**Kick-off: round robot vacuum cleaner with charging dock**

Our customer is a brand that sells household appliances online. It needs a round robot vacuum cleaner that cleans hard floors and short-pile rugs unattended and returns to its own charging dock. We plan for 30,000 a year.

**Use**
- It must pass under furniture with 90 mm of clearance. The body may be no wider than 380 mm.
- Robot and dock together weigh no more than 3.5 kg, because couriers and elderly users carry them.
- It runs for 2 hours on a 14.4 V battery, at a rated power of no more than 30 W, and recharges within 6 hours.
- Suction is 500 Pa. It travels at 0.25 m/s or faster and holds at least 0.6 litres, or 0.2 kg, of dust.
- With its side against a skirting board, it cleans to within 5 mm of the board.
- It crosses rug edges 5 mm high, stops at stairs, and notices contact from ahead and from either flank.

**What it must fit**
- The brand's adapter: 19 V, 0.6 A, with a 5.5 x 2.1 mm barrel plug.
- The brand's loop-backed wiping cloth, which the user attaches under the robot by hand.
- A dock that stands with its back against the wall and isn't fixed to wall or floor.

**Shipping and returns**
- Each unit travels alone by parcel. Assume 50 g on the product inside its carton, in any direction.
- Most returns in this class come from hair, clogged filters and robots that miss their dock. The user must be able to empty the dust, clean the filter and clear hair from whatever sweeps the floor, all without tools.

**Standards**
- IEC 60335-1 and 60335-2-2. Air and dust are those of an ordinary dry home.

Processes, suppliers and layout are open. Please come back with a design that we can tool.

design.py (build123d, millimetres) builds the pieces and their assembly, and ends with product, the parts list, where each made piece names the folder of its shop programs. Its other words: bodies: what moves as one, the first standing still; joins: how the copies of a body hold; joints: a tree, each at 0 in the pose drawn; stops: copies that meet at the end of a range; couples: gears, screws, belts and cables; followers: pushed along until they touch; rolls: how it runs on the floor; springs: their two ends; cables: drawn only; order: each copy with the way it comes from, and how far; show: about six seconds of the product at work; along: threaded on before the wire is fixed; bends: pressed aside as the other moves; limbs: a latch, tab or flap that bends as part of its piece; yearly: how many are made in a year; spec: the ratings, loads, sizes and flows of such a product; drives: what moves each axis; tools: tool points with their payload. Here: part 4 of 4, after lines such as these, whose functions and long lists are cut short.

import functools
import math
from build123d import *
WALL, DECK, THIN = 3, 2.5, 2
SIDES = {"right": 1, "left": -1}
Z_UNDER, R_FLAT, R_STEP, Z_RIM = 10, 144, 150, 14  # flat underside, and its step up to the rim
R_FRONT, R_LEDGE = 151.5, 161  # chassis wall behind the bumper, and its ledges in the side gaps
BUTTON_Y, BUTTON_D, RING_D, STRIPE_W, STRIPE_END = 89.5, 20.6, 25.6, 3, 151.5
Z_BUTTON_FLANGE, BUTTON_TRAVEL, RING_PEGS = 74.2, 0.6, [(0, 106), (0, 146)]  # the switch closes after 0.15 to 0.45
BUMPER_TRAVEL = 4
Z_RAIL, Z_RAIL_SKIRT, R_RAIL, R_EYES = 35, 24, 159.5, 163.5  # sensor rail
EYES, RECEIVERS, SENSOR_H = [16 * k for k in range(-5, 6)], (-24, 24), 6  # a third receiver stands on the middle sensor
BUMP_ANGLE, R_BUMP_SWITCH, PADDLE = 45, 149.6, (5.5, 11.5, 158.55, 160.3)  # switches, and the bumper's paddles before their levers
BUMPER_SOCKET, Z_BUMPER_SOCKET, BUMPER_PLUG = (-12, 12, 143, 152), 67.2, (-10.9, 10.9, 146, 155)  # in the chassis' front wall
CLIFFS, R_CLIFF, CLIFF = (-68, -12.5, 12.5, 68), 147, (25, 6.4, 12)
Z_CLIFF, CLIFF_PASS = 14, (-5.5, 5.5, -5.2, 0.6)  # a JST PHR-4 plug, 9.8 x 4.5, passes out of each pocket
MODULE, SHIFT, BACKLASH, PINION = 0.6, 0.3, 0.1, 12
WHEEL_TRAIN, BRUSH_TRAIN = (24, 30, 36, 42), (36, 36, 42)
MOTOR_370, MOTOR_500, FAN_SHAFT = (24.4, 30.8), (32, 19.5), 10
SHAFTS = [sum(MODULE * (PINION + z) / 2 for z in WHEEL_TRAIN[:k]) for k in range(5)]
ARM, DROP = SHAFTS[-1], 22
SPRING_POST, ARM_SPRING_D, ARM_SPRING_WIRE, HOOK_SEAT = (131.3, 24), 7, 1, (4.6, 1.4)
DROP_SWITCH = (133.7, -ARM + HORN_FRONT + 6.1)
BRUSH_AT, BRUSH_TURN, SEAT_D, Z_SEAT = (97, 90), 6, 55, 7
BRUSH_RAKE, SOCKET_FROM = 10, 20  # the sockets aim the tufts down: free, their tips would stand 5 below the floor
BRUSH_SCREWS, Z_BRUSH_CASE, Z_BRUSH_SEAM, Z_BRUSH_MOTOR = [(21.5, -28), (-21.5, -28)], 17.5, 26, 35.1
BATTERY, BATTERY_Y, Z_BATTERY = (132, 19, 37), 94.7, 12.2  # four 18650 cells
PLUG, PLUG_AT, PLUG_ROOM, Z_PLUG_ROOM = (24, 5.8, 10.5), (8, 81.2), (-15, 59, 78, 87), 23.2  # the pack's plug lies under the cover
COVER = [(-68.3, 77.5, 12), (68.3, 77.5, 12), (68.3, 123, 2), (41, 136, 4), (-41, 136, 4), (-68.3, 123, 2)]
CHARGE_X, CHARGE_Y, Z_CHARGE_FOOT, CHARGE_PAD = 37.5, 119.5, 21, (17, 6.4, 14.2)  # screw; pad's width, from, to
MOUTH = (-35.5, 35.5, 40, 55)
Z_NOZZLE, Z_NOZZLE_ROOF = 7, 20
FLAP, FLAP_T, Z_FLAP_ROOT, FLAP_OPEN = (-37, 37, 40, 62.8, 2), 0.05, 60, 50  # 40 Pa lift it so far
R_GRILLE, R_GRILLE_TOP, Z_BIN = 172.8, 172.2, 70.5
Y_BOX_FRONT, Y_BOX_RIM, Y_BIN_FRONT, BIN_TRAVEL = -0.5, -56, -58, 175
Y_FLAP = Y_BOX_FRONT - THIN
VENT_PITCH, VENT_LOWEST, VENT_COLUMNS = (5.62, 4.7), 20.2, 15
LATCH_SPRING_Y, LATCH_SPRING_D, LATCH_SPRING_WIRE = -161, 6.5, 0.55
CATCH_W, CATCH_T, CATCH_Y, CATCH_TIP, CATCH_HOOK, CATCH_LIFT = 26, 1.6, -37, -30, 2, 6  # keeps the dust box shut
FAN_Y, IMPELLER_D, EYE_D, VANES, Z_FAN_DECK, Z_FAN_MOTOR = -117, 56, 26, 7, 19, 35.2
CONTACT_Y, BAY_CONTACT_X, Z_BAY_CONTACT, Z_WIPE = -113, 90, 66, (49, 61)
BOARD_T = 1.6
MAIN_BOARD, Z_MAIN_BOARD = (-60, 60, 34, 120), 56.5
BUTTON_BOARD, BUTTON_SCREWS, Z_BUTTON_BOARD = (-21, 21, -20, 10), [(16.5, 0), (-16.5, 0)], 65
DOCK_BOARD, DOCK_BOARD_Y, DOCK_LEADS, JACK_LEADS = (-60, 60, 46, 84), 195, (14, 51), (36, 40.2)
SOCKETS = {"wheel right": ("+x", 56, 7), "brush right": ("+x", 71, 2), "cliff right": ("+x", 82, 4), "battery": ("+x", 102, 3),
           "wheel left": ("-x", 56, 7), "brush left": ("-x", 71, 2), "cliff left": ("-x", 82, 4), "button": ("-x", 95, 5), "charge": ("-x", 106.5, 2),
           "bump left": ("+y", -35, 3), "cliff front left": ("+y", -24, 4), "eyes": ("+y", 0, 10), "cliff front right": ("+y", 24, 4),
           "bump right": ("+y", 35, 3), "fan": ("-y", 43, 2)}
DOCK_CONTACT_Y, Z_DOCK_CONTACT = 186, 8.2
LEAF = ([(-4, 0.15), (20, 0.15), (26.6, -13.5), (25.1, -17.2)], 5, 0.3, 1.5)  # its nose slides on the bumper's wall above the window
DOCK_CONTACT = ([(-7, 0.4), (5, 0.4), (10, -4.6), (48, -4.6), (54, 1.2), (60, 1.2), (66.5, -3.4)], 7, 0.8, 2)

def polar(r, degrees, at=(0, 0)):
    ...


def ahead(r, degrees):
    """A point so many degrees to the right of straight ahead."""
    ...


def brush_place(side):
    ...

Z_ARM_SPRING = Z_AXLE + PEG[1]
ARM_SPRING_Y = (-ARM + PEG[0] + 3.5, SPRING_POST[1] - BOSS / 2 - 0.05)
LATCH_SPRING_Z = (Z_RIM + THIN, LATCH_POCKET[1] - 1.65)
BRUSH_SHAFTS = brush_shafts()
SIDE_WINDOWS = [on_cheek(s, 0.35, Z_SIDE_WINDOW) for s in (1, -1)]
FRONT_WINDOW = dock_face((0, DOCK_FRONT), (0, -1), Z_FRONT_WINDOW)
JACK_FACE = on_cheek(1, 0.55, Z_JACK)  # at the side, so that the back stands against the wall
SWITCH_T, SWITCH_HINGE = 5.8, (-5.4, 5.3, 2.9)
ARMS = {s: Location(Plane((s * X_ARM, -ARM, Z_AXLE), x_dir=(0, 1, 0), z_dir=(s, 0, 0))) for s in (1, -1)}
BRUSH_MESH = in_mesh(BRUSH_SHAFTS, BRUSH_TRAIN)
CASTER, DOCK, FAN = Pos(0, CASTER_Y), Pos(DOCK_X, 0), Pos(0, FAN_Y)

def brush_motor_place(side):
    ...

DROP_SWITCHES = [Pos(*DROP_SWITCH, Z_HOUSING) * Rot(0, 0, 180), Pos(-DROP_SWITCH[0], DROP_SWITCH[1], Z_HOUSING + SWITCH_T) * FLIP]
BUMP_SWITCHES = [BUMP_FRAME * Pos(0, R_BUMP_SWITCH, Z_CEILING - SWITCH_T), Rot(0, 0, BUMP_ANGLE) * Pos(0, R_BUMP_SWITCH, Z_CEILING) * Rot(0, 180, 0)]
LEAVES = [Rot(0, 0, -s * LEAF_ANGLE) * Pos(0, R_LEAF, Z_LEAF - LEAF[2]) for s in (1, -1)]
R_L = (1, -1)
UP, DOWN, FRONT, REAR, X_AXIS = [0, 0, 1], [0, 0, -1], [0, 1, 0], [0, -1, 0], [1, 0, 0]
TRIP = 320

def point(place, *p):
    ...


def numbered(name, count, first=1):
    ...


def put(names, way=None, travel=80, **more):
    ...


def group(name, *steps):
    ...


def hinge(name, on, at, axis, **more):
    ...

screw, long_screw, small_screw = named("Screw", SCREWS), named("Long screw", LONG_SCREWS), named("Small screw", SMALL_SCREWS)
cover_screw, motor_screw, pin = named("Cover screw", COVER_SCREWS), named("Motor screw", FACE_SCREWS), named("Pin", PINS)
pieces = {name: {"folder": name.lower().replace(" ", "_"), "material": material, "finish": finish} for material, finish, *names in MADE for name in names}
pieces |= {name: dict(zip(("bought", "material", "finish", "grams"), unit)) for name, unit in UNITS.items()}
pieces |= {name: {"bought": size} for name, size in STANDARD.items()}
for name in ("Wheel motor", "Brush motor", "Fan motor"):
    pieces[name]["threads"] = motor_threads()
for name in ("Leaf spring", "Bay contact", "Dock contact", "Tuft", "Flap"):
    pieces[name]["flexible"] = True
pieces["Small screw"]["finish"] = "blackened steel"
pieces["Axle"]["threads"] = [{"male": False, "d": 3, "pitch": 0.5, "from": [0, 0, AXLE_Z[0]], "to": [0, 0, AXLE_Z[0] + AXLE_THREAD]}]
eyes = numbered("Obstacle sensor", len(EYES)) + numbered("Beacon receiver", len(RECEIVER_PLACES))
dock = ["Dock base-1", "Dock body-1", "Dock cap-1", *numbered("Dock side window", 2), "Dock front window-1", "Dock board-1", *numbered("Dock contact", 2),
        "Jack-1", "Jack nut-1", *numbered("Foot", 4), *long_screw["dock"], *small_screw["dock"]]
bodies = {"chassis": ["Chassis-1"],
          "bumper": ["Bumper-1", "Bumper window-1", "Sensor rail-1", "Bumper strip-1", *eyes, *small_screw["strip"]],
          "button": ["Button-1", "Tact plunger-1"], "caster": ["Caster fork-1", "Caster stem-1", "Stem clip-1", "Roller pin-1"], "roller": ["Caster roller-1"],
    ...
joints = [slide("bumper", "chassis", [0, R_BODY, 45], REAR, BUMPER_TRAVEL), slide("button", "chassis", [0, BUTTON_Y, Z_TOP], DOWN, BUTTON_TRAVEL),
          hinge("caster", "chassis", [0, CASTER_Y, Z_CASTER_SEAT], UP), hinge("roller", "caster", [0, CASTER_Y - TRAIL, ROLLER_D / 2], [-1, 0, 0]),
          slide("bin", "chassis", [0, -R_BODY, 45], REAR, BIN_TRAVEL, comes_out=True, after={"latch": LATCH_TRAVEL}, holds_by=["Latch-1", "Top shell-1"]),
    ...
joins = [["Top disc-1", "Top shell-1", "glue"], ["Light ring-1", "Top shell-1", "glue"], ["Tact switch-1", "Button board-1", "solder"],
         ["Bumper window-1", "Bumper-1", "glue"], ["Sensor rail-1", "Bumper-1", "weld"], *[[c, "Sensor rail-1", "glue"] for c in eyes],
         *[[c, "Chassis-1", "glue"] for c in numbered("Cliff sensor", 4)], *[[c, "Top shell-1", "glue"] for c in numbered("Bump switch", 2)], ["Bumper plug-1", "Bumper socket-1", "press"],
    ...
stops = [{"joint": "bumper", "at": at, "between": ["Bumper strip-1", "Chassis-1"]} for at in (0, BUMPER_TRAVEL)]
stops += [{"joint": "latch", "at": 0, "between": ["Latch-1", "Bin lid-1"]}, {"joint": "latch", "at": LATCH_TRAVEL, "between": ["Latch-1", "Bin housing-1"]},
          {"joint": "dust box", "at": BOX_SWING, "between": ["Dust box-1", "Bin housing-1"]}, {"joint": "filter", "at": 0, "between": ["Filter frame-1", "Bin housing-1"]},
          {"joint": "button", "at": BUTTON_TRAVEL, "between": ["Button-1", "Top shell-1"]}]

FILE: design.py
springs = [{"copy": "Latch spring-1", "from": ["bin", [0, LATCH_SPRING_Y, LATCH_SPRING_Z[0]]], "to": ["latch", [0, LATCH_SPRING_Y, LATCH_SPRING_Z[1]]]}]
springs += [{"copy": f"Leaf spring-{k}", "from": ["chassis", point(p, 0, 0, 0)], "to": ["bumper", point(p, 0, *LEAF[0][2])]} for k, p in enumerate(LEAVES, 1)]
# Ratings: motor torque x ratio x efficiency (wheels 2.5 mN m, and 10 at the bridge's current limit, x 52.5 x 0.75; brushes 1.2 and 7 mN m x 31.5 x 0.8;
# fan 5 mN m at 0.7 A, and 8 at its bridge's limit)
drives = [{"joint": "impeller", "by": ["Fan motor-1", "Fan motor shaft-1"], "rated": 0.005, "peak": 0.008, "speed": 78000}]
couples, followers, modules, mounting = [], [], [], []

for kind, piece, places in (("drop", "Switch lever", DROP_SWITCHES), ("bump", "Bump lever", BUMP_SWITCHES)):
    for k, (n, place) in enumerate(zip(SIDES, places), 1):
        lever = f"{kind} {n} lever"
        bodies[lever] = [f"{piece}-{k}"]
        joints.append(hinge(lever, "chassis", point(place, *SWITCH_HINGE), [round(a - b) for a, b in zip(point(place, 0, 0, 0), point(place, 0, 0, 1))], range=[0, 10.5]))
        followers.append({"joint": lever, "between": [f"{piece}-{k}", "Bumper-1" if kind == "bump" else f"Gear case {n}-1"], "toward": -1})

for k, (n, s) in enumerate(SIDES.items(), 1):
    out, inward = [s, 0, 0], [-s, 0, 0]
    arm, case, housing, cover, pins = f"arm {n}", f"Gear case {n}-1", f"Wheel housing {n}-1", f"Gear cover-{k}", pin["wheel " + n]
    gears = [f"Pinion-{k}", f"Gear 24-{k}", f"Gear 30-{k}", f"Gear 36-{k}", f"Axle gear-{k}"]
    train = [f"wheel rotor {n}", *[f"wheel gear {j} {n}" for j in (1, 2, 3)], f"wheel {n}"]
    bodies[arm] = [case, cover, f"Wheel motor-{k}", f"Axle bush-{k}", f"Tip bush-{k}", *pins, *cover_screw[n], *motor_screw["wheel " + n]]
    bodies |= {body: [gear] for body, gear in zip(train, gears)}
    bodies[train[0]] += [f"Wheel motor shaft-{k}"]
    bodies[train[-1]] += [f"Axle-{k}", f"Wheel hub-{k}", f"Tyre-{k}", f"Hub screw-{k}"]
    joints.append(hinge(arm, "chassis", point(ARMS[s], 0, 0, 0), [-1, 0, 0], range=[0, DROP], lifted=True, holds_by="load"))
    joints += [hinge(body, arm, point(ARMS[s], x, 0, 0), [-1, 0, 0]) for body, x in zip(train, SHAFTS)]
    couples += [{"follows": train[j], "drive": train[j + 1], "ratio": -WHEEL_TRAIN[j] / PINION, "between": gears[j:j + 2]} for j in (3, 2, 1, 0)]
    drives.append({"joint": train[-1], "by": [f"Wheel motor-{k}", f"Wheel motor shaft-{k}"], "rated": 0.1, "peak": 0.39, "speed": 550})
    stops += [{"joint": arm, "at": at, "between": [case, housing]} for at in (0, DROP)]
    springs.append({"copy": f"Arm spring-{k}", "from": ["chassis", [s * SPRING_POST[0], ARM_SPRING_Y[1], Z_ARM_SPRING]], "to": [arm, [s * SPRING_POST[0], ARM_SPRING_Y[0], Z_ARM_SPRING]]})
    joins += [[gears[0], f"Wheel motor shaft-{k}", "press"], [gears[4], f"Axle-{k}", "press"], [f"Axle bush-{k}", case, "press"], [f"Tip bush-{k}", cover, "press"],
              [f"Tyre-{k}", f"Wheel hub-{k}", "press"], [f"Switch case-{k}", housing, "glue"], *[[p, cover, "press"] for p in pins]]
    modules += [group(f"axle {n}", put(f"Axle-{k}"), put(gears[4], out, 20)), group(f"rim {n}", put(f"Wheel hub-{k}"), put(f"Tyre-{k}", inward, 25)),
                group(f"case {n}", put(case), put([f"Wheel motor-{k}", f"Wheel motor shaft-{k}"], inward, 40), put(motor_screw["wheel " + n], out, 20), put(gears[0], out, 20),
                      put(f"Axle bush-{k}", out, 20)),
                group(arm, put(cover), put(f"Tip bush-{k}", inward, 15), put(pins, inward, 20), put(f"@axle {n}", inward, 20), *[put(gears[j], inward, 20) for j in (2, 3, 1)],
                      put(f"@case {n}", inward, 30), put(cover_screw[n], out, 20), put(f"@rim {n}", inward, 30), put(f"Hub screw-{k}", inward, 20))]
    mounting += [put("@" + arm, UP), put(housing, UP), put(screw["housing " + n], UP), put([f"Switch case-{k}", f"Switch lever-{k}"], UP, 30), put(f"Arm spring-{k}", UP, 30)]

    gears = [f"Pinion-{k + 2}", f"Gear 36-{k + 2}", f"Gear 36-{k + 4}", f"Brush gear-{k}"]
    train, tufts, pins = [f"brush rotor {n}", f"brush gear 1 {n}", f"brush gear 2 {n}", f"brush {n}"], numbered("Tuft", 3, 3 * k - 2), pin["brush " + n]
    bodies |= {body: [gear] for body, gear in zip(train, gears)}
    bodies[train[0]] += [f"Brush motor shaft-{k}"]
    bodies[train[-1]] += [f"Brush hub-{k}", f"Felt washer-{k}", *tufts]
    joints += [hinge(body, "chassis", point(brush_place(s), *at, Z_BRUSH_SEAM), [0, 0, s]) for body, at in zip(train, BRUSH_SHAFTS)]
    couples += [{"follows": train[j], "drive": train[j + 1], "ratio": -BRUSH_TRAIN[j] / PINION, "between": gears[j:j + 2]} for j in (2, 1, 0)]
    drives.append({"joint": train[-1], "by": [f"Brush motor-{k}", f"Brush motor shaft-{k}"], "rated": 0.03, "peak": 0.18, "speed": 900})
    joins += [[gears[0], f"Brush motor shaft-{k}", "press"], [f"Brush hub-{k}", gears[3], "snap"], *[[p, f"Brush case-{k}", "press"] for p in pins],
              *[[t, f"Brush hub-{k}", "overmould"] for t in tufts]]
    modules += [group(f"brush lid {n}", put(f"Brush lid-{k}"), put([f"Brush motor-{k}", f"Brush motor shaft-{k}"], UP, 20), put(motor_screw["brush " + n], DOWN, 20), put(gears[0], DOWN, 20)),
                group(f"brush drive {n}", put(f"Brush case-{k}"), put(pins, UP, 20), put(gears[3], UP, 30), put(gears[2], UP, 20), put(gears[1], UP, 20), put(f"@brush lid {n}", UP, 20)),
                group(f"brush {n}", put(f"Brush hub-{k}"), *[put(t, [*polar(1, s * BRUSH_TURN + BRUSH_MESH[3] + 90 + 90 * s + 120 * j), -math.tan(math.radians(BRUSH_RAKE))], 15) for j, t in enumerate(tufts)])]
    mounting += [put(f"@brush drive {n}", UP), put(long_screw["brush " + n], UP)]

# The bumper's lead is plugged into the front wall while the bumper is held 70 mm ahead on its service loop.
order = [*modules,
         group("caster", put("Caster fork-1"), put("Caster stem-1", DOWN, 45), put("@roller", DOWN, 30)),
         group("top", put("Top shell-1"), put("Button-1", UP, 20), put("@button board", DOWN, 20), put(small_screw["button"], DOWN, 20), put(numbered("Leaf spring", 2), DOWN, 30),
               put(small_screw["leaves"], DOWN, 20), *[put([f"Bump switch-{k}", f"Bump lever-{k}"], DOWN, 20) for k in (1, 2)], put("Light ring-1", UP, 10)),
         group("bumper", put("Bumper-1"), put("Bumper window-1", FRONT, 170), put("@rail", DOWN, 40)),
         group("fan", put("Fan scroll-1"), put(["Fan motor-1", "Fan motor shaft-1"], UP, 20), put(motor_screw["fan"], DOWN, 20), put("@impeller", DOWN, 20)),
         group("filter", put("Filter frame-1"), put("Filter element-1", REAR, 20), put("Filter seal-1", REAR, 25), put("Prefilter-1", FRONT, 20)),
         group("deck", put("Fan deck-1"), put("Deck gasket-1", FRONT, 10)),
         group("box", put("Dust box-1"), put("Flap-1", REAR, 60), put("Inlet gasket-1", FRONT, 10), put("Box gasket-1", REAR, 10), put(numbered("Bin hook pad", 2), DOWN, 10)),
         group("bin", put("Bin housing-1"), put("@deck", UP), put("@fan", UP), put(screw["fan"], UP), put("@filter", FRONT, 40), put("Latch spring-1", UP), put("Latch-1", UP),
               put(numbered("Bin contact", 2), UP, 30), put("@box", FRONT, 20), put("Hinge rivet-1", X_AXIS, 25), put("Hinge pin-1", [-1, 0, 0], 25),
               put("Bin lid-1", UP, 40), put(long_screw["bin"], DOWN, 50), put(long_screw["lid"], UP, 60), put("Label-1", DOWN, 10)),
         group("nozzle", put("Nozzle insert-1"), put("Nozzle lip-1", DOWN, 15)),
         group("tower", put("Dock body-1"), *[put(c, [*p.z_dir], 8) for c, p in zip(dock[3:5], SIDE_WINDOWS)], put(dock[5], [*FRONT_WINDOW.z_dir], 8), put("Jack-1", [*JACK_FACE.z_dir], 20),
               put("Jack nut-1", [*-JACK_FACE.z_dir], 12), put("Dock board-1", DOWN, 90), put("Dock cap-1", UP, 10)),
         group("dock", put("Dock base-1"), put(numbered("Dock contact", 2), UP, 15), put(small_screw["dock"], UP, 15), put("@tower", UP, 60),
               put(long_screw["dock"], DOWN, 55), put(numbered("Foot", 4), DOWN, 10)),
         put("Chassis-1"), put(numbered("Charging pad", 2), UP), put(small_screw["pads"], UP), put(numbered("Bay contact", 2), UP, 30), put(small_screw["bay"], UP, 30),
         put("Duct-1", UP), put(screw["duct"], UP), put(numbered("Cliff sensor", 4), DOWN, 25), *mounting, put(numbered("Washer", 2), UP, 20), put(screw["springs"], UP, 20),
         put("@caster", DOWN, 50), put("Stem clip-1", REAR, 10), put(numbered("Weight", 2), UP, 50), put(numbered("Weight screw", 4), UP, 50),
         put("Main board-1", UP, 30), put(screw["board"], UP, 30), put("Bumper socket-1", UP, 15),
         put("@bin", REAR, BIN_TRAVEL + 5), put("@top", UP), put(long_screw["shell"], DOWN, 70), put("Top disc-1", UP, 10),
         put("Bumper plug-1", FRONT, 20), put("@bumper", FRONT, 180), put("Bumper strip-1", DOWN, 15), put(small_screw["strip"], DOWN, 15),
         put("Battery-1", DOWN, 50), put("Battery plug-1", DOWN, 20),
         put("Battery cover-1", turn={"at": [0, COVER[0][1], Z_UNDER], "axis": X_AXIS, "angle": -20}, path=[[0, 2.6, -0.9], [0, 0, -25]]),
         put("@nozzle", DOWN, 25), put("Nozzle frame-1", DOWN, 20), put(numbered("Body hook pad", 2), DOWN, 10),
         put(numbered("Felt washer", 2), DOWN, 15), put("@brush right", DOWN, 15), put("@brush left", DOWN, 15), put("@dock", FRONT, 80)]
order[:0] = [group("roller", put("Caster roller-1"), put("Roller pin-1", X_AXIS, 35)), group("impeller", put("Impeller-1"), put("Impeller shroud-1", DOWN, 10)),
             group("button board", put("Button board-1"), put(["Tact switch-1", "Tact plunger-1"], UP, 10)), group("rail", put("Sensor rail-1"), put(eyes[:-1], UP, 15), put(eyes[-1], UP, 15))]


def lead(d, colour, *points, on="chassis"):
    """A cable through points (x, y, z), or (x, y, z, body) where it passes to another body."""
    spots = [Vector(*p[:3]) for p in points]
    ways = [(spots[min(k + 1, len(spots) - 1)] - p).normalized() if k == 0 else (p - spots[k - 1]).normalized() + ((spots[k + 1] - p).normalized() if k < len(spots) - 1 else Vector())
            for k, p in enumerate(spots)]
    return {"d": d, "finish": colour + " rubber", "through": [[p[3] if len(p) > 3 else on, list(p[:3]), [round(v, 3) for v in w.normalized()]] for p, w in zip(points, ways)]}


def wires(d, colours, *points, spread=None, on="chassis"):
    """Leads that lie side by side; over the last two points they fan out to terminals that stand spread apart."""
    spots, across_path, normals = [Vector(*p[:3]) for p in points], None, []
    for k in range(len(spots)):
        way = (spots[min(k + 1, len(spots) - 1)] - spots[max(k - 1, 0)]).normalized()
        normal = Vector(-way.Y, way.X).normalized() if abs(way.Z) < 0.9 else across_path
        across_path = -normal if normals and normal.dot(across_path) < 0 else normal
        normals.append(across_path * (spread if spread and k >= len(spots) - 2 else d + 0.05))
    return [lead(d, colour, *[(*[round(v, 2) for v in spot + normal * (j - (len(colours) - 1) / 2)], *p[3:]) for p, spot, normal in zip(points, spots, normals)], on=on)
            for j, colour in enumerate(colours)]


def socket(name, shift=0):
    """The plug in a socket of the main board, and a point straight out from it."""
    edge, at, _ = SOCKETS[name]
    x0, x1, y0, y1 = MAIN_BOARD
    z = Z_MAIN_BOARD + BOARD_T + 2.5
    return [{"+x": (x1 + out, at + shift, z), "-x": (x0 - out, at + shift, z), "+y": (at + shift, y1 + out, z), "-y": (at + shift, y0 - out, z)}[edge] for out in (-3, 5)]


def service_loop(k):
    """The k-th pair of the bumper's lead on the right, from its plug round a loop in the gap behind the bumper."""
    x, r, z0, z1, turn = 8.4 - 3.2 * k, R_FRONT + 7.2, 65 - 2.3 * k, 50 + 2.3 * k, 15.5 - k
    return [(x, BUMPER_PLUG[3], Z_EYES_PLUG), (x, r - 0.7, Z_EYES_PLUG - 1), (x + 4, r, z0), (*ahead(r, turn - 3), z0), (*ahead(r, turn), (z0 + z1) / 2),
            (*ahead(r, turn - 3), z1, "bumper"), (*ahead(r, 5), z1, "bumper")]


# Supply. Adapter 19 V 0.6 A -> dock jack -> dock board (fuse, beacons, a switch that closes only on the robot's 10k signature) -> dock contacts -> charging pads -> "charge" socket.
# Charger: a BQ24650 between that socket and the pack, 0.57 A and 16.8 V with precharge and thermistor; it needs no controller, so a flat pack recovers.
# PACK: 14.4 V (12 to 16.8), its plug under the cover, 3 A fuse, "battery" socket (plus, thermistor, minus). Switched off, it gives under 0.05 mA.
# VLOGIC: from the dock through a diode, or from the pack through a switch that the button closes and the controller then holds.
# +5V: step-down converter, 0.5 A, for the infrared emitters. +3V3: regulator, 0.1 A, for controller, encoders and receivers.
# VMOT: from the pack through a switch, 3 A. The button opens it by a flip-flop, whatever the controller does. All five motors are pulsed down to their 12 V.
# Wheel motors, 1.1 A stalled: a DRV8871 bridge each, which limits them to 0.8 A and also brakes them; "wheel" sockets, with Hall encoder and drop switch.
# Fan motor, 0.7 A running: a third DRV8871, which limits it to 1.15 A; "fan" socket and the bin's contacts.
# Brush motors, 0.4 A stalled: a low-side MOSFET, shunt and flyback diode each; "brush" sockets.
# Cliff and obstacle sensors go to the controller's analogue inputs, bump switches and receivers to digital ones; the bumper's come as one wired set with its plug.
POWER, SIGNAL = ("red", "black"), ("yellow", "white")
PACK, Z_PLUG = ("red", "yellow", "black"), Z_BATTERY + PLUG[2] / 2
Z_EYES_PLUG = Z_BUMPER_SOCKET + 2.7
cables = [*wires(1.4, PACK, *socket("battery"), (73, 101, 60), (77, 93, 55), (73, 80, 50), (61, 77.8, 43), (52.5, 78.2, 33), (51, 78.6, 24), (48, 80.7, 18.5), (36, PLUG_AT[1], Z_PLUG), (PLUG_AT[0] + PLUG[0] / 2, PLUG_AT[1], Z_PLUG)),
          *wires(1.4, PACK, (PLUG_AT[0] - PLUG[0] / 2, PLUG_AT[1], Z_PLUG), (-9, 82, 18.5), (-12, BATTERY_Y - BATTERY[1] / 2 + 0.2, 21)),
          *wires(1, ("red", "blue", "green", "white", "black"), *socket("button"), (-73, 90, 62), (-70, 76, 65), (-50, 68, 65), (-22, 60, 65), (-8, 58, 65.5), (0, 63, 67), (0, BUTTON_Y + BUTTON_BOARD[2] + 1, 67.5)),
          lead(1.3, "red", *socket("charge", 1.2), (-68, 110, 55), (-63, 110.5, 45), (-45, 110, 42), (20, 111, 42), (35, 113, 35), (CHARGE_X, CHARGE_Y - 3.4, 26), (CHARGE_X, CHARGE_Y - 3.4, Z_CHARGE_FOOT + 0.5)),
          lead(1.3, "black", *socket("charge", -1.2), (-69.5, 107.5, 55), (-65, 110, 42), (-48, 110, 39), (-39, 113, 33), (-CHARGE_X, CHARGE_Y - 3.4, 26), (-CHARGE_X, CHARGE_Y - 3.4, Z_CHARGE_FOOT + 0.5)),
          *wires(1, SIGNAL, *service_loop(2), (6, R_EYES - 3, Z_RAIL + 19.5, "bumper"), (0, R_EYES - 1.5, Z_RAIL + 16, "bumper"), (0, R_EYES - 1.5, Z_RAIL + 2 * SENSOR_H, "bumper"))]
for n, s in SIDES.items():
    def side(*points):
        return [(s * p[0], *p[1:]) for p in points]

    colour, front, flank = POWER[s < 0], ahead(R_CLIFF - 1.2, CLIFFS[2]), ahead(R_CLIFF - 1.2, CLIFFS[3])
    cables += wires(1.2, POWER + SIGNAL, *socket("wheel " + n, -2), *side((74, 48, 60), (84, 32, 57), (95, 14, 55), (98.3, -10, 54), (96, -28, 57), (91, -42, 60),
                                                                           (90, -52, 55, "arm " + n), (91, -ARM, 46.3, "arm " + n)))
    cables += wires(1, SIGNAL, *socket("wheel " + n, 5), *side((80, 54, 64), (104, 42, 64), (124, 40, 63), (138, 30, 61), (139.5, 10, 60), (137, -18, 60),
                                                               (DROP_SWITCH[0], -28, 60), (DROP_SWITCH[0], DROP_SWITCH[1] + 5, 60)), spread=10.2)
    cables += wires(1.4, SIGNAL, *socket("cliff " + n), *side((80, 83, 59), (110, 85, 54), (129, 68, 48), (*flank, 37), (*flank, Z_CLIFF + CLIFF[2])))
    cables += wires(1.4, SIGNAL, *socket("cliff front " + n), *side((26, 134, 61), (29.5, 141.5, 57), (*front, 48), (*front, 37), (*front, Z_CLIFF + CLIFF[2])))
    cables += wires(1, SIGNAL, *socket("bump " + n), *side((42, 129, 63), (62, 123, 65), (76, 100, 68), (86, 90, 70.5),
                                                         *[(*ahead(R_BUMP_SWITCH - back, BUMP_ANGLE), 70.6) for back in (11, 5)]), spread=10.2)
    for j, core in zip(R_L, POWER):
        x, y, z = point(brush_motor_place(s), j * s * MOTOR_500[0] / 3, 0, -MOTOR_500[1] - 2)
        cables.append(lead(1.2, core, *socket("brush " + n, -j), *side((74, 70 - 2 * j, 62)), (x - 5 * s, y, 62), (x, y, z)))
    # The bumper's obstacle sensors hang in a chain on each side; each receiver has its own leads
    cables += wires(1, POWER + SIGNAL, *socket("eyes", 5 * s), *side((5, 132, 65), (5, BUMPER_SOCKET[2] - 4, Z_EYES_PLUG), (5, BUMPER_SOCKET[2], Z_EYES_PLUG)))
    cables += wires(1, SIGNAL, *side(*service_loop(0), *[(*ahead(R_EYES - back, a), Z_RAIL + z, "bumper")
                                                         for back, a, z in ((2.5, 3.5, 14), (0, 6, 13), (0, 16, 13), (0, RECEIVERS[1] - 1.5, 12), (0, RECEIVERS[1], SENSOR_H))]))
    stations = [a or 1.4 for a in EYES if a >= 0]
    tops = [[(*ahead(R_EYES - 1.5, a + da), Z_RAIL + z, "bumper") for da, z in ((0, SENSOR_H), (1, 10))] for a in stations]
    cables += wires(1, SIGNAL, *side(*service_loop(1), (6, R_EYES - 2, Z_RAIL + 14, "bumper"), (4.4, R_EYES + 1, Z_RAIL + 10, "bumper"), (4.4, R_EYES + 1, Z_RAIL + SENSOR_H, "bumper")))
    for top, a, after in zip(tops, stations[1:], tops[1:]):
        cables += wires(1, SIGNAL, *side(*top, *[(*ahead(R_EYES - 3, a - back), Z_RAIL + 10, "bumper") for back in (8, 1)], after[0]))
    cables += [
        lead(1.3, colour, *socket("fan", s), *side((56 if s > 0 else -20, 20, 62), (76, 13, 62), (86, 2, 62), (85.6, -20, 62), (85.6, -80, 62), (89, -95, 66), (93.5, -104, 68), (93.5, CONTACT_Y, Z_BAY_CONTACT + 0.3))),
        lead(1.2, colour, *side((77.6, CONTACT_Y, 61), (72, -115, 61), (50, -128, 61), (30, -128, 63), (18, -119, 67), (MOTOR_370[0] / 3, FAN_Y, 67.2)), on="bin"),
        lead(1.3, colour, *[point(DOCK * Location(JACK_FACE), 2 * s, 0, -depth) for depth in (13, 17)],
             *[point(DOCK, JACK_LEADS[s < 0] + dx, y, z) for dx, y, z in ((19, 199.5, 25), (8, 199.5, 42), (0, 199, DOCK_LEADS[1] - 1), (0, DOCK_BOARD_Y, DOCK_LEADS[1]))], on="dock"),
        lead(1.3, colour, *[point(DOCK, *p) for p in side((DOCK_LEADS[0], DOCK_BOARD_Y, DOCK_LEADS[1]), (DOCK_LEADS[0], 201, 49), (18, 204, 38), (33, 204, 27), (CHARGE_X, 195, 19),
                                                          (CHARGE_X, DOCK_CONTACT_Y + 5.5, 13), (CHARGE_X, DOCK_CONTACT_Y + 5.5, Z_DOCK_CONTACT + DOCK_CONTACT[2]))], on="dock")]

product = {
    "name": "Robot vacuum cleaner with charging dock", "yearly": 30000,
    "pieces": pieces, "bodies": bodies, "joins": joins, "joints": joints, "stops": stops, "couples": couples, "followers": followers, "springs": springs, "drives": drives,
    "limbs": [{"name": "catch", "of": "Bin lid-1", "box": [[-CATCH_W / 2 - 0.5, Y_BIN_FRONT + 0.7, Z_BIN - CATCH_T - CATCH_HOOK - 0.5], [CATCH_W / 2 + 0.5, CATCH_TIP + 1, Z_BIN + 1]],
               "at": [0, Y_BIN_FRONT + 0.7, Z_BIN - CATCH_T / 2], "axis": X_AXIS, "range": [0, CATCH_LIFT]},
              {"name": "flap", "of": "Flap-1", "box": [[FLAP[0] - 1, Y_FLAP - 1, FLAP[2] - 1], [FLAP[1] + 1, Y_FLAP + 1, Z_FLAP_ROOT]],
               "at": [0, Y_FLAP - FLAP_T / 2, Z_FLAP_ROOT], "axis": [-1, 0, 0], "range": [0, FLAP_OPEN]}],
    "bends": [[f"{leaf}-{k}", f"{pad}-{k}"] for leaf, pad in (("Bay contact", "Bin contact"), ("Dock contact", "Charging pad")) for k in (1, 2)],
    "rolls": {"along": FRONT, "wheels": [["wheel right", "Tyre-1"], ["wheel left", "Tyre-2"], ["roller", "Caster roller-1"]]},
    "tools": [{"on": "Dust box-1", "at": [0, Y_BOX_RIM / 2, Z_UNDER + THIN], "payload_kg": 0.2}],  # 0.7 litres of dust
    "cables": cables, "order": order,
    "show": [{"move": {"button": BUTTON_TRAVEL}, "seconds": 0.2}, {"move": {"button": 0}, "seconds": 0.2},
             {"move": {"roll": -80, "dock": 80, "flap": FLAP_OPEN, "impeller": 1440}, "seconds": 0.8},
             {"move": {"roll": -TRIP, "dock": TRIP, "caster": 180, "brush right": 1440, "brush left": 1440, "impeller": 5760}, "seconds": 1.8},
             {"move": {"roll": -80, "dock": 80, "caster": 360, "brush right": 2880, "brush left": 2880, "impeller": 10080}, "seconds": 1.8},
             {"move": {"roll": 0, "dock": 0, "flap": 0, "impeller": 11520}, "seconds": 0.8},
             {"move": {"bumper": BUMPER_TRAVEL}, "seconds": 0.2}, {"move": {"bumper": 0}, "seconds": 0.2}],
    "spec": {"grams": 3000, "volts": 14.4, "watts": 30, "run_hours": 2,
             "flows": [{"of": "air", "bar": 0.005, "in": [0, (MOUTH[2] + MOUTH[3]) / 2, Z_NOZZLE + 2], "out": [VENT_PITCH[0], 1 - R_GRILLE, VENT_LOWEST], "open": {"flap": FLAP_OPEN}}]},
}
